Hand-over after the visit to the plant operator

They inspect halls, ducts and high racking by hand, and want a small aircraft that does the round, returns by itself and is ready for the next one. They need an indoor inspection quadcopter with a dome lidar, together with a dock that centres and charges it with nobody present. Expect 150 sets a year. It is a mid-priced professional tool: cost matters, but reliability matters more.

**Aircraft**
- It carries their chosen lidar: 65 x 65 x 60 mm, 265 g, 6.5 W, four M3 threads on 48 x 36 mm, M12 plug at the side. The lidar must also see the floor ahead.
- It carries a stabilised camera that looks from straight down to 30° above level.
- It flies 15 minutes with all this aboard and is recharged within 90 minutes.
- It weighs at most 2 kg and is at most 700 mm wide over everything.
- It will brush against walls, and the blades must not touch them.
- It packs down for transport without tools.

**Dock**
- It accepts a landing up to 120 mm off the middle in either direction and turned up to 10°. Charging starts within 30 seconds.
- It stands on a 700 x 700 mm bench, cables aside. Dock and aircraft together weigh at most 15 kg, so that one person can move them.
- It runs from a 230 V socket and takes at most 200 W.
- One button stops every motion that could pinch a hand, and cuts the charging.
- People will lean on the landing surface: allow 100 N from one hand, anywhere, without lasting damage.
- It connects to the plant by a network cable and a nine-pole signal plug at 3.81 mm pitch.

The halls are dry, at 5 to 40 °C.

**Design reasoning**

**Fifteen minutes in the air**

I start with a mass budget: fuselage 260 g, arms with motors and propellers 280, gimbal and camera 80, battery 335, lidar 265, its computer and housing 210, guards 230, landing gear 95. That is 1.76 kg, or 17.2 N. The front motors sit 103 mm ahead of the feet's middle and the rear ones 140 mm behind, so the front pair carries 140/243 = 58%. I size for 60%, about 5.2 N on each front rotor.

Propeller size decides the flight time. With 239 mm propellers I estimate 0.090 N m at 7,000 rpm in front and 0.058 N m at 5,650 rpm behind, 200 W at the four shafts and 266 W from the battery with the payload running. Fifteen minutes take 67 Wh of the 77 Wh in a four-cell 5 Ah pack. With 180 mm propellers the shaft power grows by 239/180, the battery gives about 345 W, and it is flat after 13 minutes. So the large propellers stay, although front and rear tips then pass 6 mm apart in plan.

The motors are bought outrunners, good for 0.109 N m steadily and 0.16 N m at peak. At the peak speed of 9,350 rpm a front rotor gives (9,350/7,000)² = 1.8 times its hover thrust. A 3.7 g blade, centred about 55 mm out, then pulls 0.0037 x 0.055 x 979² = 195 N. Across the rivet hole that is 195/(5.5 x 2.3) = 15 MPa. The blades are thin and highly loaded, and there are 1,200 a year in two hands, so they alone justify moulds, in PA6-GF30.

Hull, arms, guards and housings are sintered in PA12. Their skewed hinges, wire ways and 1.5 mm walls would need many moulds for 150 sets. The arms turn on bought over-centre hinges that hold 0.5 N m. I estimate that full thrust turns a front arm toward folding with 0.33 N m.

For the walls I first consider a full ring round each rotor. Rings of 147 mm radius need 294 mm between shafts, and front and rear shafts are 245 mm apart. So one open rail runs along each side, about 147 mm from the front shafts and a little more from the rear ones, which leaves some 24 mm or more between blade tip and rail. Open at nose and tail, the rails would let a pole or the outside corner of a wall, straight ahead or behind, reach the blades. So at both ends they turn inward, each on a strut of its own, until 6 mm is left between them at the tail and about 55 mm before the camera. The front blade tips are 89 mm apart, so what comes straight through that gap stays some 17 mm clear of them.

The lidar leans 22° forward, which drops the front of its field toward the floor. The camera hangs in three direct-drive gimbal motors, with the tilt axis through its middle. Even 40 g hung 5 mm off an axis asks only 0.002 N m, against 0.01 N m steady.

**Catching a crooked landing**

A funnel would centre the aircraft without motors. With friction of 0.5 its sides must be steeper than 27°, so 120 mm of error needs more than 60 mm of depth, and the aircraft tips while one foot is still on the slope. Coils would charge without contacts, but they add mass that flies. I choose a flat deck with moving bars, and sprung contacts that touch the landing gear.

Two 470 mm bars close from front and rear. They stop 79 mm from the middle, 1 mm clear of the 156 mm long gear on each side, and so square it up. They back off 3 mm, and two 150 mm pushers come in between them until they meet the gear's toes, 183 mm apart. Four pins in the right pusher are then pressed in by 2 of their 3 mm. The pads are 12 mm wide and the pin tips 2.4 mm, which leaves 4.8 mm either way.

One stepper drives each pair through an 18-tooth brass pinion and two opposed steel racks, so both sides close evenly. Separate motors would need synchronising. Sliding the aircraft takes 17.2 x 0.5 = 9 N. At 1 A the stepper gives 0.18 N m on a 9 mm radius, or 20 N, and it stalls at 30 N. That stall force, 60 mm above the carriage, tips it with 1.8 N m on its 9 mm profile rail. On a foot 210 mm off a bar's middle it also twists the carriage with 30 x 0.21 = 6.3 N m. Together that is under half of the usual static rating of a long carriage of this size. An acetal post behind each rack takes the push of the teeth. Rubber buffers end the travel.

**A deck full of slots**

Rails beside the landing surface would stand in the way of bars crossing at right angles. So all four rails lie on a 3 mm tray under the deck, and thin fins carry the bars up through eight slots. The two pairs of racks cross with 3 mm between them.

The slots cut the deck into four tongues about 91 mm wide and 3 mm thick. Held only at its root, a tongue would sag 100 x 165³/(3 x 70,000 x 206) = 10 mm under a 100 N hand at the deck's edge, onto rack screws 2.35 mm below. So each tongue runs on through its parked carrier to a post of its own. Supported at both ends, 195 mm apart, it sees 100 x 195/4/137 = 36 MPa and sags 1.1 mm. A 6 mm deck would weigh about 2 kg more and meet the moving screws.

Pan, tray, deck, bars and shell are laser-cut 5052-H32, folded except for tray and deck, and need no tools of their own at this volume. The shell is four walls and four corner facets, welded and powder coated. A folded ledge stiffens each side wall.

**Power and wires**

Mains enters through a fused inlet under a closed metal cover and feeds a bought 24 V, 200 W supply. The charger gives 17.6 V at 5 A. Allowing for its losses, steppers, fan and radio gateway, I expect about 130 W. A relay keeps the pins dead until the controller has read the battery's thermistor through its own contact. The aircraft's pads are blocked by an ideal diode in flight. The stop button cuts both the stepper drivers and the relay.

The contact wires run down behind a fin and roll in a loop under the deck. The motor wires pass through the hollow arm hinges, and the gimbal's through its hollow shafts.

**Building and servicing**

The pan is wired while open. The drive is built up on its tray and set on posts, and the deck is lowered over the fins. Bars and shell follow. The controller comes out from below on a hatch. In the aircraft, boards and speed controller are wired on the finned belly plate and go in as one, and their plugs are reached through the open battery floor.

**Against the brief**

- Lidar: the fit is met; it bolts to its own hole pattern. How much floor it sees past the nose, the propellers and the rails is to be tested.
- Camera: the angles are met, from 90° down to 35° up; how much of the picture the rails hide is to be checked.
- Flight time: 15 minutes by estimate; to be tested. A pack aged below 67/77 = 87% falls short, and must be changed before that.
- Recharging: 67 Wh at about 80 W is 50 minutes plus the final taper; to be tested against 90.
- Aircraft: 1.76 kg by budget and about 623 mm wide; both met.
- Brushing walls: met as drawn. On a flat wall or an outside corner the rails touch first, with some 24 mm to spare; how far they give in a knock is to be tested. A pole straight ahead or behind meets the rails too, or strikes the camera if it fits the gap before it. A thin pole that slips into that gap close to a rail's end, more than about 10° askew, can still reach a front blade. A rod under 6 mm thick can reach a rear one through the gap at the tail, and a struck blade can bring the aircraft down on someone. This stays open: the gaps need a bridge, unless the operator rules such poles and rods out.
- Landing error: at 10° the gear still has 140 mm of room sideways and 156 mm lengthwise; met on the deck. Beyond about 100 mm sideways, though, a front arm's foot passes only 5 mm over the rim, so a tilted touchdown there may scrape; to be tested. If so, the foot must be shorter.
- Start of charging: not shown. The strokes take about 11 s at 30 mm/s, but the thermistor is read only once a minute; it must be read as soon as the pins touch. A pack that lands warmer than 40 °C would still have to wait, so it also needs the higher limit named below.
- Bench: about 623 x 632 mm over guards, fan grille and aerial; met.
- Mass of the set: 13 kg by estimate; met.
- 230 V and 200 W: met by the power budget.
- Stop button, network socket and nine-pole header at 3.81 mm: met. But the button sits at the rear, and must move forward if the bench stands against a wall.
- 100 N on the deck: the tongues hold. The corner fields between the slots are softer. I estimate 6 mm of sag and just over 100 MPa at a slot's mouth, against a yield of about 190; to be tested.
- Packing without tools: met. Guards and gear unlatch, the charging lead unplugs, and the arms fold. The guards remain two pieces about 550 mm long and 310 mm wide.
- 5 to 40 °C: missed at the top. Charging is held to that range, and a pack warm from flight can't cool below 40 °C in a 40 °C hall. It must be one that may charge hotter, with the limit raised; cooling at 40 °C is to be tested.
- Cost: not costed; to be priced before release.
- Reliability: not shown; contact wires, pins and hinges need a life test over the operator's yearly rounds.
- Return by itself: not shown; cameras and deck markers are provided, but the landing software has yet to be proved.

The part I watch most is the blade root. At 2.2 mm thick I estimate 40 MPa at its step at full thrust, which is more than I would allow steadily, and a blade that lets go can hit someone. So outside the hub's slot the root thickens to 3.2 mm with full edges, and its section at the step grows from 14 to 25 mm². The tongue at the slot's mouth, 8.1 x 2.3 = 18.6 mm², then sees at most about 40 x 14/18.6 = 30 MPa. The rivet eye is smaller, 12.7 mm², and its 15 MPa leaves out the notch; peak stress and fatigue there have to be worked out. The blade still needs an endurance run.

design.py (build123d, millimetres) builds the pieces and their assembly, and ends with product, the parts list, where each made piece names the folder of its shop programs. Part 1 of 4:

FILE: design.py
"""Indoor inspection quadcopter with a dome lidar, standing on its centring and charging dock."""

import math
from functools import cache

from build123d import *


# ---- Dock: housing ----
HALF, CORNER = 300, 40
SKIRT_Z, WALL_Z, BEVEL, RIM = 10, 167, 25, 25
SHEET, PAN_T, PLATE = 1.5, 2, 3  # bends have an inside radius of one thickness
EDGE_BREAK = 0.3  # on the open cut edges of shell and deck
PAN_Z, PAN_LIP, PAN_PLAY = 5, 30, 0.3  # the shell is tacked on the pan, as its jig
SHELL_SCREWS, SHELL_SCREW_Z = (-210, -70, 70, 210), 17
FAN_X, FAN_Z, FAN, FAN_PITCH, FAN_BORE, FAN_FLANGE = -148, 72, 80, 71.5, 76, 4  # 80 x 80 x 25 axial fan
HEADER_X, HEADER_Z, HEADER_SCREWS, POLES, POLE_PITCH = 161, 70, 50, 9, 3.81
HANDLE_Z, HANDLE_HOLE = 82, (72, 34)
INLET, INLET_HOLE = (-150, 45), (47, 28)  # IEC 60320 C14 module
STOP, NETWORK, AERIAL = (165, 50), (124, 45), (98, 45)  # x and z at the rear
PANELS_X, PANEL_Z, PANEL_LAP = ((-195, -105), (78, 196)), 76, 8  # the pan's rear lip rises as two connector panels
COVER_W, COVER_Y, COVER_Z, COVER_SCREW = 78, (213, 294), 72, (51, 254)  # the mains cover
FAN_PLUG, HEADER_PLUG = (-20, -272), (120, -279)  # on the pan
LEDGE_Z, LEDGE_LENGTH, LEDGE_STUD = 150, 440, (17, 110)
DECK_Z, DECK, DECK_SLOT, WIRED_SLOT = 143, 490, 4.5, 6  # the fins may stand 1.4 off their slots' middles
DECK_POSTS, POST_D = (85, 225), 10
TONGUE_END, TONGUE_POST, POST_NOTCH = 281, (275, 10), 14  # each tongue's post stands between the parked carrier and the handles' way down, beside the rail
FEET = (470, 380)

# ---- Dock: centring drive, under the deck ----
TRAY_Z, TRAY_ARM, TRAY_REACH = 102, 72, 279
TRAY_POSTS = ((55, 55), (238, 62))
BAR_FACE, BAR_Z, BAR_DEPTH, FIN = 249, 145, 22, 48
BAR_LENGTH, BAR_TOP, BAR_TRAVEL = 470, 165, 170
PUSHER_LENGTH, PUSHER_TOP, PUSHER_TRAVEL = 150, 178, 159  # the pushers close on the gear's toes before they reach their buffers
PARKED, CARRIER_LENGTH, TAB_SCREW = 248, 40, (12.5, 59)
RAIL_FROM, RAIL_LENGTH, RAIL_SCREWS, CARRIAGE_H, CARRIAGE_HOLES = 55, 215, (27.5, 87.5, 127.5, 167.5), 10, (16, 15)  # MGN9H
MODULE, TEETH, BACKLASH, PINION_HUB, PINION_FACE = 1, 18, 0.1, 14, 9
PITCH_R, TOOTH_PITCH = MODULE * TEETH / 2, math.pi * MODULE
PINION_AT = 13 * TOOTH_PITCH  # whole pitches off the middle, so that both racks of a pair are alike
RACK_LENGTH, RACK_END, RACK_BACK, RACK_H, RACK_GAPS, RACK_SCREWS = 320, 18, 8, 8, 87, (24, 4.6)
RACK_FIRST = PINION_AT - PARKED - 29 * TOOTH_PITCH
RACK_LIFT = {"pusher": 5, "bar": 16}  # the two pairs of racks cross at these heights over their carriers
GUIDE_D, GUIDE_H, BUFFER_D, BUFFER_SIDE, SENSOR_SIDE = 10, 35, 8, 28, -32
BUFFER_POST_D, BUFFER_POST_H = 4.2, 16  # each buffer is a rubber sleeve on a clinch standoff
STEPPER, STEPPER_PITCH, STEPPER_PILOT = 42.3, 31, 22  # NEMA 17
PIN_Z, PIN_OUT, BLOCK_SCREW = 159, 4.5, 10
SUPPLY, CHARGER, GATEWAY, CONTROLLER = (-95, 155), (-140, -160), (125, 155), (120, -155)  # places on the pan
SUPPLY_HOLES, CHARGER_HOLES, GATEWAY_HOLES, CONTROLLER_HOLES = (150, 50), (110, 60), (80, 50), (110, 70)
CONTROLLER_SIZE, CONTROLLER_LIFT = (120, 80), 10
PAN_OPENING, PAN_HATCH, PAN_HATCH_SCREWS = (128, 88), (150, 110), (138, 98)  # the controller comes out from below
LOOP_Z, LOOP_LANE, CORE_PITCH = 124, 59, 1.5  # the contact wires' rolling loop
CONTROLLER_PORTS = {"supply": (-42, 33), "stop": (-29, 33), "pusher": (-14, 33), "bar": (1, 33), "charger": (17, 33), "contacts": (37, 33), "fan": (-46, -34),
                    **{f"sensor {k}": (-35 + 11.5 * k, -34) for k in range(4)}, "gateway": (12.5, -34), "header": (34, -34)}

# ---- Aircraft: measured from the middle of its feet, nose to -y ----
LANDED, HEADING = (-10, -28, DECK_Z), -1
WALL, SEAM_Z, BELLY_Z, BACK_Z = 1.5, 134, 86, 156
NOSE_SEAM = (-104, 0.6, 0.4)  # y, width and depth of the line behind each front fisheye
# y, then half width and height of the back's edge, the shoulder, the chine and the belly's edge
FUSELAGE = [(-121, 15, 149, 22, 144, 16, 100, 10, 86), (-118, 19, 151, 28, 145, 22, 100, 15, 86), (-108, 24, 153.5, 38, 146, 31, 100, 23, 86),
            (-92, 26, 155.5, 40.5, 146, 36, 98, 28, 86), (-72, 26, 156, 42, 145, 37, 97, 29, 86), (-55, 25, 156, 40, 145, 35, 96, 29, 86),
            (-38, 25, 156, 34, 146, 33, 96, 29, 86), (-15, 25, 156, 33, 146, 33, 96, 29, 86), (15, 25, 156, 33, 146, 33, 96, 29, 86),
            (40, 24, 154, 33, 144, 35, 96, 29, 86), (62, 23, 152, 33, 141, 36, 98, 28, 86), (74, 21, 148, 29, 138, 29, 102, 21, 92)]
CHIN = [(-130, 131.5), (-93, 131.5), (-87, 96), (-78, 85), (-130, 85)]
TAIL, TAIL_WALL = [(20, 160), (46, 124), (54, 116), (80, 113.5), (80, 160)], 2
SHOULDER = ((22, 30.4, 115, 6, 7), (38, 32, 115, 9, 10), (50, 34, 114, 14, 8), (60, 33, 112.5, 15, 6))  # y, x, z, width, height
BLOWER_Y, BLOWER_Z = -62.5, 118
BAY = [(29, -130), (29, -86), (27, -78), (18, -68), (-18, -68), (-27, -78), (-29, -86), (-29, -130)]
BATTERY_W, BATTERY_Y, BATTERY_Z, BATTERY_BARB = 50, (-42, 74), (113.7, 150), 1.1
SHELL_BOSSES, BROW_SCREW, PACK_FRONT, PACK_REAR = ((29, -46), (29, 8)), (34.5, -98), (29, -57), (14, 5)
FISHEYES = (((33, -113.5, 143.5), (1, -1, 0.1)), ((33.5, 19, 143), (1, 0.35, 0.15)))
HATCH, SINK, SINK_SCREWS, SINK_FINS = (44, 92), (50, 107), (28, 99), (8, 12, 16, 20, 24)
SINK_T, SINK_RIB, SINK_PAD, PAD_SQUEEZED = 2, (1, 80, 3), (28, 28, 2, -28), 0.8
SPEED_UNIT, SPEED_HOLES = (30, 30, 4.5), (20, 20)  # four-in-one speed controller, 20 x 20 pattern
FLOOR_WINDOW, FLOOR_RAIL, PACK_PORTS = (-46, 50), (18, -6, 16), ((34, 6, -36), (14, 6, 4))
BATTERY_LEAD, CHARGE_WAY, CHARGE_OUT = (12.5, -44), (24, -10.5, 94.5), (52, -10.5, 84)
GROMMET_D, GROMMET_L = 4.6, 3
MOTOR_PLUG, MOTOR_PLUG_AT = (24, 5.4, 11.5), {"front": (25, -32, 97.5), "rear": (25, 32, 97.5)}  # MR30
DOWN_EYES, RADIO_AT = (4, 18, 32), (0, 70, 104)
BOARD_T, SPACER, POWER_WIRE = 1.6, 10, 2.2
DRIVE_BOARD, DRIVE_HOLES, DRIVE_Y = (42, 42), (36, 35), -24
FLIGHT_BOARD, FLIGHT_HOLES, FLIGHT_Y = (42, 46), (36, 39), 22
# upright sockets and wire holes, from the middle of their board
DRIVE_PORTS = {"battery": (9.5, -3), "speed": (5, -17), "data": (-17, -9.8), "flight": (-17, 4), "gimbal": (-9.6, 16.5), "accessory": (17, 1), "charge": (5.6, 13.5)}
FLIGHT_PORTS = {"drive": (-17, -7), "speed": (-6.4, -19), "satellite": (7, -19), "blower": (17, -11), "radio": (-8, 19)}

# ---- Arms and rotors ----
LEAN = 8
MOTOR_AT = {"front": (158.5, -103, 97), "rear": (126.5, 140, 88.5)}
HINGE_AT = {"front": (38, -76, 124), "rear": (42, 60, 101)}
HINGE_AXIS = {"front": (0.1, -0.14, 1), "rear": (0.94, -0.345, 0)}
FOLD = {"front": 100, "rear": -170}
ARM_HEIGHT = {"front": 9.5, "rear": 8}  # of the arm's axis over the hinge seat
KNUCKLE_D, KNUCKLE_H, SEAT_D, GAP = 17, 16, 20.4, 0.4
LUG, LUG_R, LUG_DEPTH = 90, (5.8, 8.4), 3.6  # the fold's stop, in an arc groove
SPINDLE_D, BARREL_D, BARREL_H, WIRE_WAY = 7, 11, 9, 3.8
FOOT, FOOT_Z, FOOT_SCREW, FOOT_WALL, WIRE_TURN = (7, 14), (-15.5, -4.2), (4.6, -8), 2.5, -12.7  # the spindle's tapped block, screwed to the hull
WIRE_WINDOW = {"front": [(-3, -6), (-5, -5.5), (-15, 2), (-15, 12), (-6, 12), (-3, 7)], "rear": [(-3, -6.2), (-14, -6.2), (-14, 6.2), (-3, 6.2)]}
ARM, ARM_DROP, ARM_WALL, CLIP, CHANNEL = 11, 6, {"front": 1.8, "rear": 1.4}, (19, 47), 56
POD_D, MOTOR_D, MOTOR_H, MOTOR_SCREW_R = 26, 24.5, 19, 8
PROP_PITCH, PIVOT, BLADE_Z, BLADE_RISE, BLADE_FOLD, BLADE_SWING = 135, 10, 5.5, 6, 80, 100
HUB_GRIP, HUB_SLOT, HUB_SEAT, PIVOT_D, RIVET_PLAY = 7.6, 2.7, 5.4, 3, 0.06
DOG_D, DOG_HOLE, DOG_R = 2, 2.4, 5.5  # the hub's dogs, and their holes in the bell
# 239 mm propellers: radius, chord, offset of the chord's middle toward the leading edge, thickness
BLADE = [(17, 8, 0, 3.2), (24, 14, -1, 2.6), (33, 22, -2.5, 2.1), (44, 25, -3, 1.8), (58, 23, -2.5, 1.7), (74, 20, -2, 1.5), (90, 16.5, -1.5, 1.3),
         (104, 13, -1.5, 1.2), (113, 10, -2.5, 1.1), (119, 5, -5, 1)]
BLADE_SECTIONS = 26  # close together, so that the neck widens steadily from the root
HANDS = (-1, 1, 1, -1)  # front left, front right, rear left, rear right; 1 turns anticlockwise seen from above
ROTOR_POSE = (-3, 12, -4, 20)

# ---- Guards ----
RAIL = {"front": [(30, -205, 137), (85, -240, 131), (147, -250, 124), (195, -246, 117), (245, -224, 111), (285, -185, 107), (305, -140, 106), (308, -88, 105), (297, -38, 106), (279, 5, 107), (272, 44, 107)],
        "rear": [(272, 56, 107), (276, 97, 108), (280, 140, 111), (269, 193, 116), (230, 250, 122), (183, 283, 131), (150, 291, 135), (116, 290, 137), (76, 282, 138), (40, 271, 138), (4, 258, 138)]}
# the knee of each strut, and where it meets the rail
STRUTS = {"front": (((95, -217, 66), (85, -240, 131)), ((187, -218, 66), (195, -246, 117)), ((273, -42, 66), (296, -36, 106))),
          "rear": (((260, 99, 81), (276, 97, 108)), ((143, 276, 95), (150, 291, 135)), ((82, 261, 92), (76, 282, 138)))}
RAIL_SECTION, STRUT_SECTION, WAIST, FIT = (6.5, 7), (5.5, 10.5), (272, 50, 107), 0.2
LATCH_AT, LATCH_REACH, LATCH_BARB, LATCH_W, LATCH_T, LATCH_TAB = 27, 16, 1.3, 14, 1.6, (8, 6)
CLIP_WALL, CLIP_RISE, LEAD_IN = 2.2, 5, 1.5

# ---- Gimbal ----
GIMBAL_AT, TILT_AHEAD = (0, -98, 103), 17
ROLL_POSE, TILT_POSE = 17, 55
GIMBAL_MOTOR_D, GIMBAL_MOTOR_H, GIMBAL_PITCH = 18, 9, 12
PAN_ARM_Z, PAN_ARM_Y, PAN_ARM_T, PAN_ARM_W, PAN_ARM_R = 30, 20.5, 3, 18, 4.5
YOKE_BACK, YOKE_GAP, YOKE_OUT, CAP_D = 7, 21, 26.5, 20
IDLER_BORE, IDLER_D, IDLER_W, IDLER_PIN, IDLER_LEAD = 3, 7, 3, 10, 0.4  # 683 bearing on an ISO 2338 pin
DAMPERS, DAMPER_H = ((27, -95), (21, -62)), 11
# y, width, height and corner radius of the camera
CAMERA = [(17, 30, 26, 9), (10, 39, 37, 11), (-5, 39, 37, 11), (-13, 34, 31, 9), (-16, 31, 28, 8)]
GLASS, LENSES, CAMERA_SCREWS = (25, 23), ((12, -3.6), (6, 6.6)), [(4.5, 0), (-4.5, 0)]  # diameter and height of each lens

# ---- Pack ----
LIDAR_AT, LIDAR_LEAN, LIDAR_HOLES, DOME_D = (0, -30.5, 188), 22, (48, 36), 43  # 65 x 65 x 60 dome lidar
PACK_Z, HOOD_Z, PACK_W, PACK_Y = 160, 165, 76, (-68, 60)
TURRET = [(20, -42), (30, -36), (37, -18), (37, 4), (37, 24), (24, 38)]
COLLAR_D, COLLAR_H = 52, 33
CREASE = ((-58, 169), (55, 187.5))  # y and z of the line along each side of the hood
COMPUTER_Y, COMPUTER_HOLES, HOOD_SCREW = 30, (50, 32), (47.5, 169)
CAMERA_SOCKETS, REGULATOR, REGULATOR_Y = (3, 9.5, 16), (18, 28, 9), -14
LIDAR_PLATE, LIDAR_SINK, LIDAR_SOCKET, LIDAR_PLUG = 3, (36, 44, 10), (32.5, 14.3), (14.5, 26.5, 27)  # M12 socket at its back, and an angled plug

# ---- Landing gear ----
GEAR_W, GEAR_L, GEAR_RAIL, GEAR_STRUT_Y = 183, 156, (84, 87.4, 4, 29), 53
PEG_Y, PEG_D = 59, (7, 9)  # front and rear differ, so that the gear goes on one way only
PEG_SLOT = 1.2  # the rear peg locates the gear; the front one clocks it, in a slot so much longer than wide
STRIP, STRIP_SCREWS, STRIP_PORT, PADS, PAD_W = (145, 24), (-50, 52), -8, (-62, 20.5, 38.5, 65), 12

BOND, REAMED = 0.25, 0.02  # play for the adhesive in a sintered bore, and in a reamed one

CUT = Mode.SUBTRACT
X, Y, Z = Vector(1, 0, 0), Vector(0, 1, 0), Vector(0, 0, 1)
SIDES = (1, -1)  # the aircraft's left (+x), then its right


# ---- Features that many pieces share ----
def seat(origin, z=Z, x=None):
    """A plane with its normal along z, and its x as near to the given way as it can lie."""
    z = Vector(z).normalized()
    x = Vector(x) if x is not None else X if abs(z.X) < 0.9 else Y
    return Plane(Vector(origin), x_dir=x - z * x.dot(z), z_dir=z)


def flip(v, side):
    v = Vector(v)
    return Vector(side * v.X, v.Y, v.Z)


def on_side(plane, side):
    return Plane(flip(plane.origin, side), x_dir=flip(plane.x_dir, side), z_dir=flip(plane.z_dir, side))


def grid(w, h, x=0, y=0):
    return [(x + a * w / 2, y + b * h / 2) for a in SIDES for b in SIDES]


def pairs(*spots):
    return [(side * x, y) for x, y in spots for side in SIDES]


def turned(x, y, degrees):
    v = Vector(x, y).rotate(Axis.Z, degrees)
    return v.X, v.Y


def rounds(d, z0, z1, *spots, on=Plane.XY, mode=Mode.ADD):
    """Bosses or holes of diameter d, from z0 to z1 over the plane."""
    with BuildSketch(on.offset(z0)) as s:
        with Locations(*(spots or [(0, 0)])):
            Circle(d / 2)
    extrude(s.sketch, amount=z1 - z0, dir=on.z_dir, mode=mode)


def pads(w, h, z0, z1, *spots, r=0, on=Plane.XY, mode=Mode.ADD):
    """Pads or pockets of w x h with corner radius r, from z0 to z1 over the plane."""
    with BuildSketch(on.offset(z0)) as s:
        with Locations(*(spots or [(0, 0)])):
            RectangleRounded(w, h, r) if r else Rectangle(w, h)
    extrude(s.sketch, amount=z1 - z0, dir=on.z_dir, mode=mode)


def block(x0, x1, y0, y1, z0, z1, **how):
    pads(abs(x1 - x0), abs(y1 - y0), z0, z1, ((x0 + x1) / 2, (y0 + y1) / 2), **how)


def outline(points, r=0):
    face = Face(Wire.make_polygon([Vector(*p) for p in points]))
    return face.fillet_2d(r, face.vertices()) if r else face


def prism(points, z0, z1, r=0, on=Plane.XY, mode=Mode.ADD):
    extrude(on.offset(z0) * outline(points, r), amount=z1 - z0, dir=on.z_dir, mode=mode)


def spun(points, on=Plane.XY, mode=Mode.ADD, arc=360, start=0):
    """A profile of (radius, height) revolved about the plane's normal."""
    face = on * outline([(*turned(r, 0, start), z) for r, z in points])
    revolve(face, Axis(on.origin, on.z_dir), arc, mode=mode)


def ring_of(w, h, r, on):
    """A rounded rectangle as a section to loft through."""
    return on * outline([(w / 2, -h / 2), (w / 2, h / 2), (-w / 2, h / 2), (-w / 2, -h / 2)], r).outer_wire()


def blended(corners, run):
    """A closed section through the corners, each blended over the length run."""
    ends = [(b + (a - b).normalized() * run, b, b + (c - b).normalized() * run) for a, b, c in zip(corners[-1:] + corners, corners, corners[1:] + corners[:1])]
    return Wire([e for this, after in zip(ends, ends[1:] + ends[:1]) for e in (Edge.make_bezier(*this), Edge.make_line(this[2], after[0]))])


def skin(wires, ruled=False, mode=Mode.ADD):
    add(Solid.make_loft(wires, ruled), mode=mode)


def flanges(edge, t, legs):
    """Bends and flats that run on from an edge of a sheet. The plane's x lies along the edge, its y points off the sheet and the metal lies
    above it. Each leg is (angle, points): the flat's corners from the end of its bend, the first and last on that line."""
    for angle, points in legs:
        u0, u1, length = points[0][0], points[-1][0], max(v for _, v in points)
        hinge = Axis(edge.origin + edge.z_dir * (2 * t if angle > 0 else -t), edge.x_dir * (1 if angle > 0 else -1))
        revolve(edge * outline([(u0, 0, 0), (u1, 0, 0), (u1, 0, t), (u0, 0, t)]), hinge, abs(angle))
        swing = lambda v: v.rotate(Axis((0, 0, 0), hinge.direction), abs(angle))
        edge = Plane(hinge.position + swing(edge.origin - hinge.position), x_dir=edge.x_dir, z_dir=swing(edge.z_dir))
        prism(points, 0, t, on=edge)
        edge = Plane(edge.origin + edge.y_dir * length, x_dir=edge.x_dir, z_dir=edge.z_dir)


def leg(half, length, far=None):
    return [(-half, 0), (-(far or half), length), (far or half, length), (half, 0)]


def faired(rows, count):
    """Rows at even steps of their first size, on curves that pass through the given rows and never overshoot them."""
    steps = [b[0] - a[0] for a, b in zip(rows, rows[1:])]
    rates = [[(v - u) / h for u, v in zip(a, b)] for a, b, h in zip(rows, rows[1:], steps)]
    slopes = [rates[0], *([2 * p * q / (p + q) if p * q > 0 else 0 for p, q in zip(a, b)] for a, b in zip(rates, rates[1:])), rates[-1]]
    out = []
    for i in range(count):
        s, k = i * sum(steps) / (count - 1), 0
        while k < len(steps) - 1 and s > steps[k]:
            s, k = s - steps[k], k + 1
        t, h = s / steps[k], steps[k]
        out.append([(1 + 2 * t) * (1 - t) ** 2 * a + t * (1 - t) ** 2 * h * p + t * t * (3 - 2 * t) * b + t * t * (t - 1) * h * q
                    for a, b, p, q in zip(rows[k], rows[k + 1], slopes[k], slopes[k + 1])])
    return out


# ---- Standard parts ----
HEADS = {"ISO7045": {2: (4, 1.6), 2.5: (5, 2.1), 3: (5.6, 2.4), 4: (8, 3.1)}, "TAPPING": {2.2: (4.2, 1.83), 2.9: (5.5, 2.4)},
         "ISO4762": {2: (3.8, 2), 3: (5.5, 3)}, "ISO7380": {3: (5.7, 1.65)}}


@cache
def make_screw(name):
    standard, size = name.split()
    d, length = map(float, size.lstrip("M").split("x"))
    with BuildPart() as p:
        rounds(d, -length, 0)
        if standard in HEADS:
            across, high = HEADS[standard][d]
            crown = 0.46 if standard == "ISO4762" else 0.28
            spun([(0, 0), (across / 2, 0), (across / 2, 0.45 * high), (crown * across, high), (0, high)])
    return p.part


@cache
def make_round(*steps, bore=0):
    """Nuts, washers, studs, pins and the like: steps of (diameter, from, to) round a bore."""
    with BuildPart() as p:
        for d, z0, z1 in steps:
            rounds(d, z0, z1)
        if bore:
            rounds(bore, -100, 100, mode=CUT)
    return p.part


@cache
def make_rivet(d, grip):
    """A shoulder rivet as set: its hollow end is rolled over a washer that sits on the shoulder, so it pinches nothing."""
    with BuildPart() as p:
        spun([(0, 0.8), (0.7 * d, 0.8), (0.85 * d, 0.5), (0.85 * d, 0), (d / 2, 0), (d / 2, -grip), (0.85 * d, -grip), (0.85 * d, -grip - 0.4),
              (d / 2, -grip - 0.4), (0.4 * d, -grip - 0.8), (0.2 * d, -grip - 0.8), (0.2 * d, 1 - grip), (0, 1 - grip)])
    return p.part


@cache
def make_nut(d, flats, high):
    with BuildPart() as p:
        with BuildSketch():
            RegularPolygon(flats / 2, 6, major_radius=False)
            Circle(d / 2, mode=CUT)
        extrude(amount=high)
    return p.part


# ---- Dock ----
QUARTERS = (0, 90, 180, 270)
DRIVES = (("pusher", 0), ("pusher", 180), ("bar", 90), ("bar", 270))  # right, left, rear, front
TRAVEL = {"pusher": PUSHER_TRAVEL, "bar": BAR_TRAVEL}
TOP = {"pusher": PUSHER_TOP, "bar": BAR_TOP}
PAN_TOP, CARRIER_Z = PAN_Z + PAN_T, TRAY_Z + CARRIAGE_H
DECK_POST_AT = [turned(s, s, a) for s in DECK_POSTS for a in QUARTERS] + [turned(*TONGUE_POST, a) for a in QUARTERS]
TRAY_POST_AT = [turned(*s, a) for s in TRAY_POSTS for a in QUARTERS]
PINIONS = [(PINION_AT, 0), (0, PINION_AT)]
GUIDE_SIDE = PITCH_R + RACK_BACK + GUIDE_D / 2 + 0.1
GUIDE_AT = [turned(PINION_AT, side * GUIDE_SIDE, a) for a in (0, 90) for side in SIDES]
STEPPER_SCREW_AT = [s for x, y in PINIONS for s in grid(STEPPER_PITCH, STEPPER_PITCH, x, y)]
RAIL_SCREW_AT = [turned(RAIL_FROM + s, 0, a) for _, a in DRIVES for s in RAIL_SCREWS]
BUFFER_AT = [turned(s, BUFFER_SIDE + extra, a) for kind, a in DRIVES
             for s, extra in ((PARKED + (CARRIER_LENGTH + BUFFER_D) / 2, 0), (PARKED - TRAVEL[kind] - (CARRIER_LENGTH + BUFFER_D) / 2, 10))]
SENSOR_AT = [(s, a) for kind, a in DRIVES[::2] for s in (PARKED + 14, PARKED - TRAVEL[kind] - 14)]
UNITS = {"Power supply": ((215, 115, 30), SUPPLY_HOLES, 4, False), "Charger": ((130, 80, 38), CHARGER_HOLES, 4), "Gateway": ((100, 70, 26), GATEWAY_HOLES, 3)}
UNIT_SCREW_AT = [*grid(*SUPPLY_HOLES, *SUPPLY), *grid(*CHARGER_HOLES, *CHARGER), *grid(*GATEWAY_HOLES, *GATEWAY)]
EARTH_AT, HATCH_Z = ((-172, 250), (280, 130)), PAN_Z - PAN_T  # the mains' stud under the cover, and the shell's
COVER_SCREW_AT = [(INLET[0] + side * COVER_SCREW[0], COVER_SCREW[1]) for side in SIDES]
FRONT, RIGHT, REAR, LEFT = WALLS = [Plane(turned(0, -HALF, a), x_dir=turned(1, 0, a), z_dir=turned(0, -1, a)) for a in QUARTERS]
PANEL = REAR.offset(-SHEET - PAN_PLAY)
BLOCK_H, BLOCK_DEPTH = 20, 15


def rear_spot(spot):
    return -spot[0], spot[1]


def octagon(half, corner):
    return [turned(half, side * (half - corner), a) for a in QUARTERS for side in (-1, 1)]


@cache
def make_wall(kind, broken=True):
    """A length of rim, bevel and wall with mitred ends, built at the front. Four walls and four corner facets are welded and ground flush."""
    k, top, gap = math.tan(math.radians(22.5)), WALL_Z + BEVEL, 0.03
    reach, half = ((2 * HALF - CORNER) / math.sqrt(2), CORNER / math.sqrt(2)) if kind == "corner" else (HALF, HALF - CORNER)
    setback = 2 * SHEET * k
    inset, slope = BEVEL + setback, BEVEL * math.sqrt(2) - 2 * setback
    inner, upper, lower = (half - depth * k - gap for depth in (BEVEL + RIM, inset, SHEET * (2 - math.sqrt(0.5))))
    holes = lambda d, *spots: rounds(d, -2 * SHEET, 1, *spots, on=FRONT, mode=CUT)
    window = lambda size, *spots, r=0: pads(*size, -2 * SHEET, 1, *spots, r=r, on=FRONT, mode=CUT)
    with BuildPart() as p:
        prism([(-upper, inset - reach), (upper, inset - reach), (inner, BEVEL + RIM - reach), (-inner, BEVEL + RIM - reach)], top - SHEET, top)
        flanges(Plane((0, inset - reach, top - SHEET), x_dir=-X, z_dir=Z), SHEET, [(-45, leg(upper, slope, lower)), (-45, leg(lower, WALL_Z - SKIRT_Z - setback))])
        if kind == "front":
            holes(FAN_BORE, (FAN_X, FAN_Z))
        if kind == "rear":
            for x0, x1 in PANELS_X:  # open at the foot, so that the shell lifts off the pan's connectors
                window((x1 - x0 - 2 * PANEL_LAP, PANEL_Z - PANEL_LAP), (-(x0 + x1) / 2, (PANEL_Z - PANEL_LAP) / 2), r=3)
            window((5, 50), *[(12 * i, 70) for i in range(-5, 9)], r=2)  # air outlet
        if broken:  # the foot, the openings and the rim's lip; the mitres go into the welds
            upright = [e for e in p.edges().filter_by(Plane.XZ) if abs(e.center().X) < lower - 1 and e.center().Z < WALL_Z - 2 * SHEET]
            chamfer([*upright, *p.edges().filter_by(Axis.X).group_by(Axis.Y)[-1]], EDGE_BREAK)
        if kind != "corner":
            holes(5, *[(x, SHELL_SCREW_Z) for x in SHELL_SCREWS])
        if kind == "front":
            holes(4.5, *grid(FAN_PITCH, FAN_PITCH, FAN_X, FAN_Z))
            window((38.4, 12.4), (HEADER_X, HEADER_Z))
            holes(4.2, *[(HEADER_X + side * HEADER_SCREWS / 2, HEADER_Z) for side in SIDES])
        if kind == "side":
            window(HANDLE_HOLE, (0, HANDLE_Z), r=2)
    return p.part


@cache
def make_ledge():
    """Stiffens a side wall and takes an earth stud; the right one earths the shell, and the left one is a spare."""
    with BuildPart() as p:
        block(-LEDGE_LENGTH / 2, LEDGE_LENGTH / 2, -20 - 2 * SHEET, -2 * SHEET, -SHEET, 0)
        flanges(Plane((0, -2 * SHEET, -SHEET)), SHEET, [(-90, leg(LEDGE_LENGTH / 2, 14))])
        rounds(4, -SHEET, 0, (-LEDGE_STUD[1], SHEET - LEDGE_STUD[0]), mode=CUT)
    return p.part


@cache
def make_pan():
    flat, lip = HALF - SHEET - PAN_PLAY - 2 * PAN_T, HALF - CORNER - 6
    with BuildPart() as p:
        prism(octagon(flat, flat - lip), PAN_Z, PAN_TOP)
        low, high = (z - PAN_Z - 2 * PAN_T for z in (PAN_LIP, PANEL_Z))
        raised = [spot for x0, x1 in PANELS_X for spot in ((x0, low), (x0, high), (x1, high), (x1, low))]
        for a in QUARTERS:
            flanges(Plane((*turned(0, flat, a), PAN_Z), x_dir=turned(1, 0, a), z_dir=Z), PAN_T, [(90, [(-lip, 0), (-lip, low), *raised * (a == 0), (lip, low), (lip, 0)])])
        pads(*INLET_HOLE, -PAN_T, 0, rear_spot(INLET), r=1, on=PANEL, mode=CUT)
        pads(15, 19.6, -PAN_T, 0, rear_spot(NETWORK), on=PANEL, mode=CUT)  # keystone jack
        rounds(16.2, -PAN_T, 0, rear_spot(STOP), on=PANEL, mode=CUT)
        rounds(6.4, -PAN_T, 0, rear_spot(AERIAL), on=PANEL, mode=CUT)
        for wall in WALLS:
            rounds(5.4, -5, 0, *[(x, SHELL_SCREW_Z) for x in SHELL_SCREWS], on=wall, mode=CUT)
        rounds(4.5, PAN_Z, PAN_TOP, *DECK_POST_AT, *TRAY_POST_AT, mode=CUT)
        rounds(3.4, PAN_Z, PAN_TOP, *UNIT_SCREW_AT, mode=CUT)
        pads(*PAN_OPENING, PAN_Z, PAN_TOP, CONTROLLER, r=4, mode=CUT)
        rounds(4.2, PAN_Z, PAN_TOP, *grid(*PAN_HATCH_SCREWS, *CONTROLLER), *COVER_SCREW_AT, mode=CUT)
        rounds(4, PAN_Z, PAN_TOP, *EARTH_AT, mode=CUT)
        pads(5, 70, PAN_Z, PAN_TOP, *[(side * (120 + 14 * i), 0) for side in SIDES for i in range(7)], r=2, mode=CUT)  # vents
    return p.part


@cache
def make_mains_cover():
    """Shuts in all 230 V wiring, from the inlet's panel to the supply's side. Built on the pan, in line with the inlet; its screws earth it."""
    (y0, y1), half, top = COVER_Y, COVER_W / 2, COVER_Z - PAN_TOP
    with BuildPart() as p:
        block(-half, half, y0, y1 + 1.9, top - SHEET, top)
        for side in SIDES:
            flanges(Plane((side * half, (y0 + y1) / 2 + 1, top - SHEET), x_dir=-side * Y, z_dir=Z), SHEET,
                    [(-90, leg((y1 - y0) / 2 - 1, top - 4 * SHEET)), (90, leg((y1 - y0) / 2 - 1, 13))])
        flanges(Plane((0, y0, top - SHEET), x_dir=-X, z_dir=Z), SHEET, [(-90, leg(half - 1, top - 2 * SHEET - UNITS["Power supply"][0][2] - 0.5))])
        rounds(3.4, 0, SHEET, *pairs(COVER_SCREW), mode=CUT)
    return p.part


@cache
def make_pan_hatch():
    """Carries the controller on four standoffs."""
    with BuildPart() as p:
        pads(*PAN_HATCH, 0, PAN_T, r=6)
        rounds(4.2, 0, PAN_T, *grid(*CONTROLLER_HOLES), mode=CUT)
        rounds(3.4, 0, PAN_T, *grid(*PAN_HATCH_SCREWS), mode=CUT)
    return p.part


@cache
def make_post(length):
    """Tapped M4 at both ends."""
    r = POST_D / 2
    with BuildPart() as p:
        spun([(0, 17), (1.65, 16), (1.65, 12), (2, 12), (2, 0), (r - 0.5, 0), (r, 0.5), (r, length - 0.5), (r - 0.5, length),
              (2, length), (2, length - 12), (1.65, length - 12), (1.65, length - 16), (0, length - 17)])
    return p.part


TRAY_M3 = [*RAIL_SCREW_AT, *GUIDE_AT, *[turned(s, SENSOR_SIDE - 6, a) for s, a in SENSOR_AT]]


@cache
def make_tray():
    """The cross that carries both drives."""
    with BuildPart() as p:
        prism([turned(*s, a) for a in QUARTERS for s in ((TRAY_REACH, -TRAY_ARM), (TRAY_REACH, TRAY_ARM), (TRAY_ARM, TRAY_ARM))], -PLATE, 0, r=5)
        rounds(STEPPER_PILOT + 0.3, -PLATE, 0, *PINIONS, mode=CUT)
        rounds(3.4, -PLATE, 0, *STEPPER_SCREW_AT, mode=CUT)
        rounds(4.5, -PLATE, 0, *TRAY_POST_AT, mode=CUT)
        rounds(BUFFER_POST_D, -PLATE, 0, *BUFFER_AT, mode=CUT)
        rounds(3, -PLATE, 0, *TRAY_M3, mode=CUT)
        for a in QUARTERS:
            pads(110, 26, -PLATE, 0, *[(165, side * 42) for side in SIDES], r=8, on=Plane.XY.rotated((0, 0, a)), mode=CUT)
            pads(2 * POST_NOTCH, POST_NOTCH, -PLATE, 0, (TONGUE_POST[0] + POST_NOTCH / 2, TONGUE_POST[1]), r=6.5, on=Plane.XY.rotated((0, 0, a)), mode=CUT)
    return p.part


@cache
def make_deck(broken=True):
    """The carriers' fins run in its eight slots. The tongue between each pair runs on under the rim, through its parked carrier, to a post."""
    with BuildPart() as p:
        prism(octagon(DECK / 2, 10), -PLATE, 0)
        for kind, a in DRIVES:
            end, on = BAR_FACE - TRAVEL[kind] + 1, Plane.XY.rotated((0, 0, a))
            slots = [(side, WIRED_SLOT if (a, side) == (0, 1) else DECK_SLOT) for side in SIDES]
            block(end, TONGUE_END, *[side * (FIN - width / 2) for side, width in slots], -PLATE, 0, r=3, on=on)
            for side, width in slots:
                pads(DECK / 2, width, -PLATE, 0, (end + DECK / 4, side * FIN), r=1, on=on, mode=CUT)
        if broken:
            chamfer(p.edges().filter_by(Plane.XY), EDGE_BREAK)
        rounds(4, -PLATE, 0, *DECK_POST_AT, mode=CUT)
    return p.part


@cache
def make_carrier(kind):
    """A hat section on the carriage: x points outward, and the two fins rise through the deck."""
    floor, high = FIN - 1.5 * SHEET, TOP[kind] - CARRIER_Z - 5 * SHEET
    half, inner, shoulder = CARRIER_LENGTH / 2, BAR_FACE + 4 - PARKED, 20
    with BuildPart() as p:
        pads(CARRIER_LENGTH, 2 * floor, 0, SHEET)
        for side in SIDES:
            fin = [(-half, 0), (-half, 6), (inner, shoulder), (inner, high), (half, high), (half, 0)]
            tab = [(inner, 0), (inner, 16), (half, 16), (half, 0)]
            flanges(Plane((0, side * floor, 0), x_dir=side * X, z_dir=Z), SHEET,
                    [(angle, [(side * u, v) for u, v in points][::side]) for angle, points in ((90, fin), (-90, tab))])
        rounds(3.4, 0, SHEET, *grid(*CARRIAGE_HOLES), mode=CUT)
        rounds(4.2, 0, SHEET, *[(side * RACK_SCREWS[0] / 2, PITCH_R + RACK_SCREWS[1]) for side in SIDES], mode=CUT)
        rounds(4.2, high, high + 10, *[(TAB_SCREW[0], side * TAB_SCREW[1]) for side in SIDES], mode=CUT)
    return p.part


@cache
def make_bar(kind, pins=False):
    """An angle whose face lies at x = 0 and whose lower edge at z = 0. The pushers have closed ends."""
    length, high = (BAR_LENGTH if kind == "bar" else PUSHER_LENGTH - 4 * SHEET), TOP[kind] - BAR_Z
    with BuildPart() as p:
        block(0, SHEET, -length / 2, length / 2, 0, high - 2 * SHEET)
        flanges(Plane((0, 0, high - 2 * SHEET), x_dir=Y, z_dir=X), SHEET, [(90, leg(length / 2, BAR_DEPTH - 2 * SHEET))])
        rounds(3.4, high - SHEET, high, *[(PARKED + TAB_SCREW[0] - BAR_FACE, side * TAB_SCREW[1]) for side in SIDES], mode=CUT)
        if kind == "pusher":
            for side in SIDES:
                flanges(Plane((0, side * length / 2, PIN_Z - BAR_Z - 1), x_dir=-side * Z, z_dir=X), SHEET, [(90, leg(PIN_Z - BAR_Z - 1, 14))])
            rounds(3.4, -length, length, (BLOCK_SCREW, PIN_Z - BAR_Z), on=Plane.XZ, mode=CUT)
        if pins:
            rounds(6.4, 0, SHEET, *[(y, PIN_Z - BAR_Z) for y in PADS], on=Plane.YZ, mode=CUT)
    return p.part


@cache
def make_contact_block():
    """Backs a pusher's face, round the fins; the right one holds the sprung pins."""
    half = PUSHER_LENGTH / 2 - SHEET - 0.05
    with BuildPart() as p:
        prism([(SHEET, -half + 2), (SHEET + 2, -half), (SHEET + BLOCK_DEPTH, -half), (SHEET + BLOCK_DEPTH, half), (SHEET + 2, half), (SHEET, half - 2)], -BLOCK_H / 2, BLOCK_H / 2)
        pads(BLOCK_DEPTH, 3, -BLOCK_H, BLOCK_H, *[(3.6 + BLOCK_DEPTH / 2, side * FIN) for side in SIDES], mode=CUT)
        block(4, 20, -42, 12, -BLOCK_H / 2 + 2, BLOCK_H / 2 - 2, mode=CUT)
        rounds(3 + BOND, 0, 20, *[(y, 0) for y in PADS], on=Plane.YZ, mode=CUT)
        for side in SIDES:
            rounds(4, -4, 0, on=seat((BLOCK_SCREW, side * half, 0), side * Y), mode=CUT)
            rounds(3.2, -5.2, 0, on=seat((BLOCK_SCREW, side * half, 0), side * Y), mode=CUT)
    return p.part


@cache
def make_wire_wrap():
    """Binds the four-core flat cable to the back of a fin, where both pass the deck 1.9 clear of the slot's edges."""
    start, end = BAR_FACE + 4 - PARKED, CARRIER_LENGTH / 2 + 0.3 + 4 * CORE_PITCH
    with BuildPart() as p:
        block(start - 0.3, end + 0.3, -SHEET / 2 - 0.3, SHEET / 2 + 0.3, -7, 1.5)
        block(start, end, -SHEET / 2, SHEET / 2, -7, 1.5, mode=CUT)
    return p.part


@cache
def make_wire_clamp():
    with BuildPart() as p:
        pads(12, 14, 0, 3.4, r=1)
        pads(12, 4 * CORE_PITCH + 0.2, 0.75, 2.25, mode=CUT)
    return p.part


@cache
def make_rack():
    """The pitch line lies along x, and the teeth point to -y."""
    slope = math.tan(math.radians(20))
    half = lambda y: TOOTH_PITCH / 4 + BACKLASH / 2 - y * slope
    with BuildPart() as p:
        block(RACK_END - RACK_LENGTH, RACK_END, -MODULE, RACK_BACK, 0, RACK_H)
        with BuildSketch():
            with Locations(*[(RACK_FIRST + i * TOOTH_PITCH, 0) for i in range(RACK_GAPS)]):
                Polygon((-half(-2), -2), (half(-2), -2), (half(1.25), 1.25), (-half(1.25), 1.25), align=None)
        extrude(amount=RACK_H, mode=CUT)
        rounds(3.4, 0, RACK_H, *[(side * RACK_SCREWS[0] / 2, RACK_SCREWS[1]) for side in SIDES], mode=CUT)
    return p.part


@cache
def make_pinion():
    base, root, tip = PITCH_R * math.cos(math.radians(20)), PITCH_R - 1.25 * MODULE, PITCH_R + MODULE
    involute = lambda r: math.degrees(math.tan(a := math.acos(min(base / r, 1))) - a)
    half = lambda r: math.degrees((TOOTH_PITCH / 2 - BACKLASH) / (2 * PITCH_R)) + involute(PITCH_R) - involute(r)
    radii = (base, (base + PITCH_R) / 2, PITCH_R, (PITCH_R + tip) / 2, tip)
    with BuildPart() as p:
        with BuildSketch(Plane.XY.offset(PINION_HUB)):
            with BuildLine():
                for a in range(0, 360, 360 // TEETH):
                    for side in SIDES:
                        Line(turned(root, 0, a + side * half(base)), turned(base, 0, a + side * half(base)))
                        Spline(*[turned(r, 0, a + side * half(r)) for r in radii])
                    ThreePointArc(*[turned(tip, 0, a + side * half(tip)) for side in (-1, 0, 1)])
                    ThreePointArc(*[turned(root, 0, a + b) for b in (half(base), 180 / TEETH, 360 / TEETH - half(base))])
            make_face()
        extrude(amount=PINION_FACE)
        spun([(0, 0), (6.5, 0), (7, 0.5), (7, PINION_HUB), (0, PINION_HUB)])
        rounds(5, 0, PINION_HUB + PINION_FACE, mode=CUT)
        rounds(3, 0, 8, (0, 4), on=Plane.YZ, mode=CUT)
    return p.part


@cache
def make_rack_guide():
    """Backs a rack opposite the mesh."""
    r = GUIDE_D / 2
    with BuildPart() as p:
        spun([(1.7, 0), (r - 0.5, 0), (r, 0.5), (r, GUIDE_H - 0.5), (r - 0.5, GUIDE_H), (3, GUIDE_H), (3, GUIDE_H - 8), (1.7, GUIDE_H - 8)])
    return p.part


@cache
def make_rail():
    with BuildPart() as p:
        prism([(side * y, z) for side in SIDES for y, z in [(4.5, 0), (4.5, 3.6), (3.7, 4.4), (4.5, 5.2), (4.5, 6.5)][::side]], 0, RAIL_LENGTH, on=Plane.YZ)
        holes = [(7.5 + 20 * i, 0) for i in range(11)]
        rounds(3.5, 0, 7, *holes, mode=CUT)
        rounds(6, 3, 7, *holes, mode=CUT)
    return p.part


@cache
def make_carriage():
    with BuildPart() as p:
        pads(39.9, 20, 2, CARRIAGE_H)
        prism([(side * y, z) for side in SIDES for y, z in [(4.55, 0), (4.55, 3.65), (3.8, 4.4), (4.55, 5.15), (4.55, 6.55)][::side]], -20, 20, on=Plane.YZ, mode=CUT)
        rounds(3, CARRIAGE_H - 3, CARRIAGE_H, *grid(*CARRIAGE_HOLES), mode=CUT)
    return p.part


@cache
def make_stepper():
    with BuildPart() as p:
        prism(octagon(STEPPER / 2, 4), -40, 0)
        rounds(STEPPER_PILOT, 0, 2)
        rounds(5.1, -30, 2, mode=CUT)
        rounds(3, -5, 0, *grid(STEPPER_PITCH, STEPPER_PITCH), mode=CUT)
        block(STEPPER / 2, STEPPER / 2 + 6, -8, 8, -39, -31)
    return p.part


@cache
def make_stepper_shaft():
    with BuildPart() as p:
        rounds(5, -29.9, 24)
        block(2, 3, -3, 3, 4, 24, mode=CUT)
    return p.part


@cache
def make_sensor():
    with BuildPart() as p:
        block(-4, 4, -10, 13, 0, 5)
        block(-4, 4, 0, 13, 5, CARRIAGE_H - 1)
        rounds(3.2, 0, 5, (0, -6), mode=CUT)
    return p.part


@cache
def make_unit(size, holes, ports, vented=True):
    """A cased electrical unit with four M3 holes in its floor and a row of low-voltage terminals at one end."""
    length, width, high = size
    with BuildPart() as p:
        pads(length, width, 0, high, r=2)
        terminals = [(length / 2 - 7, 9.5 * (i - (ports - 1) / 2)) for i in range(ports)]
        block(length / 2 - 14, length / 2, -width / 2 + 6, width / 2 - 6, high - 14, high, mode=CUT)
        pads(10, 7, high - 14, high - 6, *terminals)
        if vented:
            pads(3, width - 30, high - 1, high, *[(8 * i - 10, 0) for i in range(-4, 5)], mode=CUT)
        rounds(3, 0, 5, *grid(*holes), mode=CUT)
    return p.part


@cache
def make_board(size, holes, d, battery=False):
    with BuildPart() as p:
        pads(*size, 0, BOARD_T, r=2)
        rounds(d, 0, BOARD_T, *grid(*holes), mode=CUT)
        if battery:
            rounds(POWER_WIRE, 0, BOARD_T, *pairs(DRIVE_PORTS["battery"], DRIVE_PORTS["speed"]), mode=CUT)
    return p.part


@cache
def make_fan_frame():
    with BuildPart() as p:
        pads(FAN, FAN, -FAN_FLANGE, 0, r=4)
        pads(FAN, FAN, -25, FAN_FLANGE - 25, r=4)
        rounds(FAN - 1, -25, 0)
        rounds(FAN_BORE, -25, 0, mode=CUT)
        rounds(32, -25, -22)
        rounds(8, -22, -8)
        for a in (45, 135):
            pads(FAN + 2, 4, -25, -22.5, on=Plane.XY.rotated((0, 0, a)))
        rounds(3.1, -20, -8, mode=CUT)
        rounds(4.4, -25, 0, *grid(FAN_PITCH, FAN_PITCH), mode=CUT)
    return p.part


@cache
def make_fan_wheel():
    with BuildPart() as p:
        spun([(0, -1.5), (15, -1.5), (16, -2.5), (16, -21), (14, -21), (14, -7.8), (1.5, -7.8), (1.5, -19.9), (0, -19.9)])
        for i in range(7):
            prism([(-8, -19), (-6.5, -19), (8, -4), (6.5, -4)], 13, 36, on=Plane.YZ.rotated((0, 0, 360 / 7 * i)))
    return p.part


@cache
def make_fan_guard():
    """Five wire rings on two bent cross wires with eyes."""
    wire, eye = 1.6, FAN_PITCH / math.sqrt(2)
    with BuildPart() as p:
        for r in (10, 17, 24, 31, 38):
            with Locations((0, 0, 3.6)):
                Torus(r, wire / 2)
        for a in (45, 135, 225, 315):
            on = Plane.XY.rotated((0, 0, a))
            path = [(0, 4.7), (40, 4.7), (45, 0.8), (eye - 3, 0.8)]
            prism([(x, z - 0.7) for x, z in path] + [(x, z + 0.7) for x, z in path[::-1]], -0.7, 0.7, on=Plane((0, 0, 0), x_dir=on.x_dir, z_dir=-on.y_dir))
        rounds(7.8, 0, wire, *grid(FAN_PITCH, FAN_PITCH))
        rounds(4.6, 0, wire, *grid(FAN_PITCH, FAN_PITCH), mode=CUT)
    return p.part


@cache
def make_fan_screen():
    """Keeps fingers that come down past the deck's edge out of the fan's back."""
    with BuildPart() as p:
        pads(FAN, FAN, 0, 0.6, r=4)
        pads(6, 6, 0, 0.6, *[(x, y) for x in range(-35, 36, 7) for y in range(-35, 36, 7) if math.hypot(x, y) < FAN_BORE / 2 - 1], mode=CUT)
    return p.part


def barbs(width, high, sheet=SHEET):
    """The two catches of a part that snaps into a sheet."""
    for side in SIDES:
        prism([(side * (width / 2 - 0.5), -sheet), (side * (width / 2 + 0.7), -sheet), (side * (width / 2 - 0.5), -sheet - 5)], -high / 2, high / 2, on=Plane.XZ)


@cache
def make_handle():
    w, h = HANDLE_HOLE
    with BuildPart() as p:
        pads(w + 10, h + 8, 0, 3, r=6)
        fillet(p.edges().group_by(Axis.Z)[-1], 1.5)
        pads(w - 0.4, h - 0.4, -18, 0, r=2)
        pads(w - 4, h - 4, -16, -1, r=1, mode=CUT)
        block(2 - w / 2, w / 2 - 2, 2 - h / 2, 3, -2, 3, r=2, mode=CUT)
        barbs(w, 14)
    return p.part

@cache
def make_header():
    with BuildPart() as p:
        pads(58, 18, 0, 3, r=3.5)
        pads(38, 12, -16, 0)
        pads(3.2, 5, -6, 3, *[(POLE_PITCH * (i - POLES // 2), -1) for i in range(POLES)], r=1, mode=CUT)
        pads(POLE_PITCH * POLES, 2.2, -6, 3, (0, 4), mode=CUT)
        rounds(0.9, -6, 1, *[(POLE_PITCH * (i - POLES // 2), -1) for i in range(POLES)])
        rounds(2.5, 0.5, 3, *pairs((19.7, 0)), mode=CUT)
        rounds(3.3, 0, 3, *pairs((HEADER_SCREWS / 2, 0)), mode=CUT)
        rounds(5.9, 1.2, 3, *pairs((HEADER_SCREWS / 2, 0)), mode=CUT)
    return p.part


@cache
def make_inlet():
    w, h = INLET_HOLE
    with BuildPart() as p:
        pads(w + 4, h + 4, 0, 2, r=2)
        pads(w - 0.4, h - 0.4, -20, 0, r=1)
        prism([(-21, -12), (-21, 12), (-9, 12), (-5, 7), (-5, -7), (-9, -12)], -15, 2, mode=CUT)
        pads(4, 2, -15, -1, (-15, 7), (-15, -7), (-10, 0))
        pads(6, 22, 2, 3, (1, 0))
        pads(11, 19, 2, 5, (15, 0), r=1)
        barbs(w, 12, PAN_T)
    return p.part


@cache
def make_plug(length, width, high, base=0):
    """A keyed plug in its socket, along x; the socket's half stands on z = 0."""
    with BuildPart() as p:
        block(0, length / 2, -width / 2, width / 2, 0, high, r=0.8)
        block(-length / 2, 1, 0.3 - width / 2, width / 2 - 0.3, 0.3, high - 0.3, r=0.8)
        block(-2, 0, -0.8, 0.8, high - 1, high)  # its key
        if base:
            pads(base, base, 0, 1, (base / 2, 0), r=2)
    return p.part


@cache
def make_network_jack():
    with BuildPart() as p:
        pads(19, 23, 0, 1.5, r=1)
        pads(14.6, 19.2, -20, 0)
        pads(11.8, 8.5, -12, 1.5, mode=CUT)
        barbs(15, 8, PAN_T)
    return p.part


# ---- Aircraft: where its joints lie ----
ENDS = ("front", "rear")
MOTOR_AXIS = Z.rotate(Axis.Y, LEAN)
POD = {end: seat(MOTOR_AT[end], MOTOR_AXIS, Vector(HINGE_AT[end]) - Vector(MOTOR_AT[end])) for end in ENDS}
ARM_TIP = {end: POD[end].origin - MOTOR_AXIS * ARM_DROP for end in ENDS}
ARM_WAY = {end: Vector(HINGE_AT[end]) - ARM_TIP[end] for end in ENDS}
LIMB = {end: Plane(ARM_TIP[end], x_dir=ARM_WAY[end], z_dir=ARM_WAY[end].cross(POD[end].y_dir)) for end in ENDS}
HINGE = {end: seat(Vector(HINGE_AT[end]) - Vector(HINGE_AXIS[end]).normalized() * ARM_HEIGHT[end], HINGE_AXIS[end], -ARM_WAY[end]) for end in ENDS}
# Two screws, either side of the wires' way, draw each spindle's foot against the outer wall of its pocket. Their sunk heads show under the front arms
FOOT_SCREWS = [(side * FOOT_SCREW[0], FOOT_SCREW[1]) for side in SIDES]
# the wires' way from the hollow of each arm to the top of its spindle
WIRE_RUN = {end: (LIMB[end].from_local_coords((ARM_WAY[end].length - 14, 0, 0)) + HINGE[end].z_dir * rise, HINGE[end].offset(BARREL_H + 3.3).origin) for end, rise in zip(ENDS, (2.5, 0))}
MOTOR_SCREW_AT = [turned(MOTOR_SCREW_R, 0, a) for a in (60, 180, 300)]
GUARD_LATCH = {end: Plane(p.from_local_coords((LATCH_AT, -ARM / 2 - FIT, ARM / 2 - LATCH_REACH)), x_dir=p.x_dir, z_dir=p.z_dir) for end, p in LIMB.items()}
GEAR_LATCH = Plane((33 + FIT, 0, BELLY_Z - 2.5), x_dir=Y, z_dir=Z)
EYES = [seat(flip(at, side), flip(way, side)) for at, way in FISHEYES for side in SIDES]
LIDAR = Plane(LIDAR_AT, x_dir=X, z_dir=Z.rotate(Axis.X, LIDAR_LEAN))
BLOWER_SCREWS = pairs((12, BLOWER_Z + 12))
CHARGE_EXIT = seat(CHARGE_WAY, Vector(CHARGE_OUT) - Vector(CHARGE_WAY)).offset(5.6)
BOARD_Z = BELLY_Z + SPACER
SPACER_AT = [*grid(*DRIVE_HOLES, 0, DRIVE_Y), *grid(*FLIGHT_HOLES, 0, FLIGHT_Y)]
SPEED_SCREW_AT = grid(*SPEED_HOLES, 0, SINK_PAD[3])
PEGS = list(zip(PEG_D, (-PEG_Y, PEG_Y)))
ALONG = Plane.XZ  # its normal points to the nose


# ---- Fuselage ----
@cache
def fuselage(wall=0):
    """The body's outside, or the room within a wall of that thickness."""
    wires = []
    for y, *sizes in faired(FUSELAGE, 21):
        lean = wall * (0.5 if y < -105 else 0)
        half = [(w - wall * a - lean, z + wall * b) for w, z, a, b in zip(sizes[::2], sizes[1::2], (0.45, 1.05, 1.05, 0.6), (-1, -0.45, 0.3, 1))]
        wires.append(blended([Vector(side * w, y, z) for side in SIDES for w, z in half[::side]], 2.8 - 0.4 * wall))
    return Solid.make_loft(wires)


def battery_bay(play=0.3):
    block(-BATTERY_W / 2 - play, BATTERY_W / 2 + play, BATTERY_Y[0], 90, BATTERY_Z[0], BATTERY_Z[1] + play)
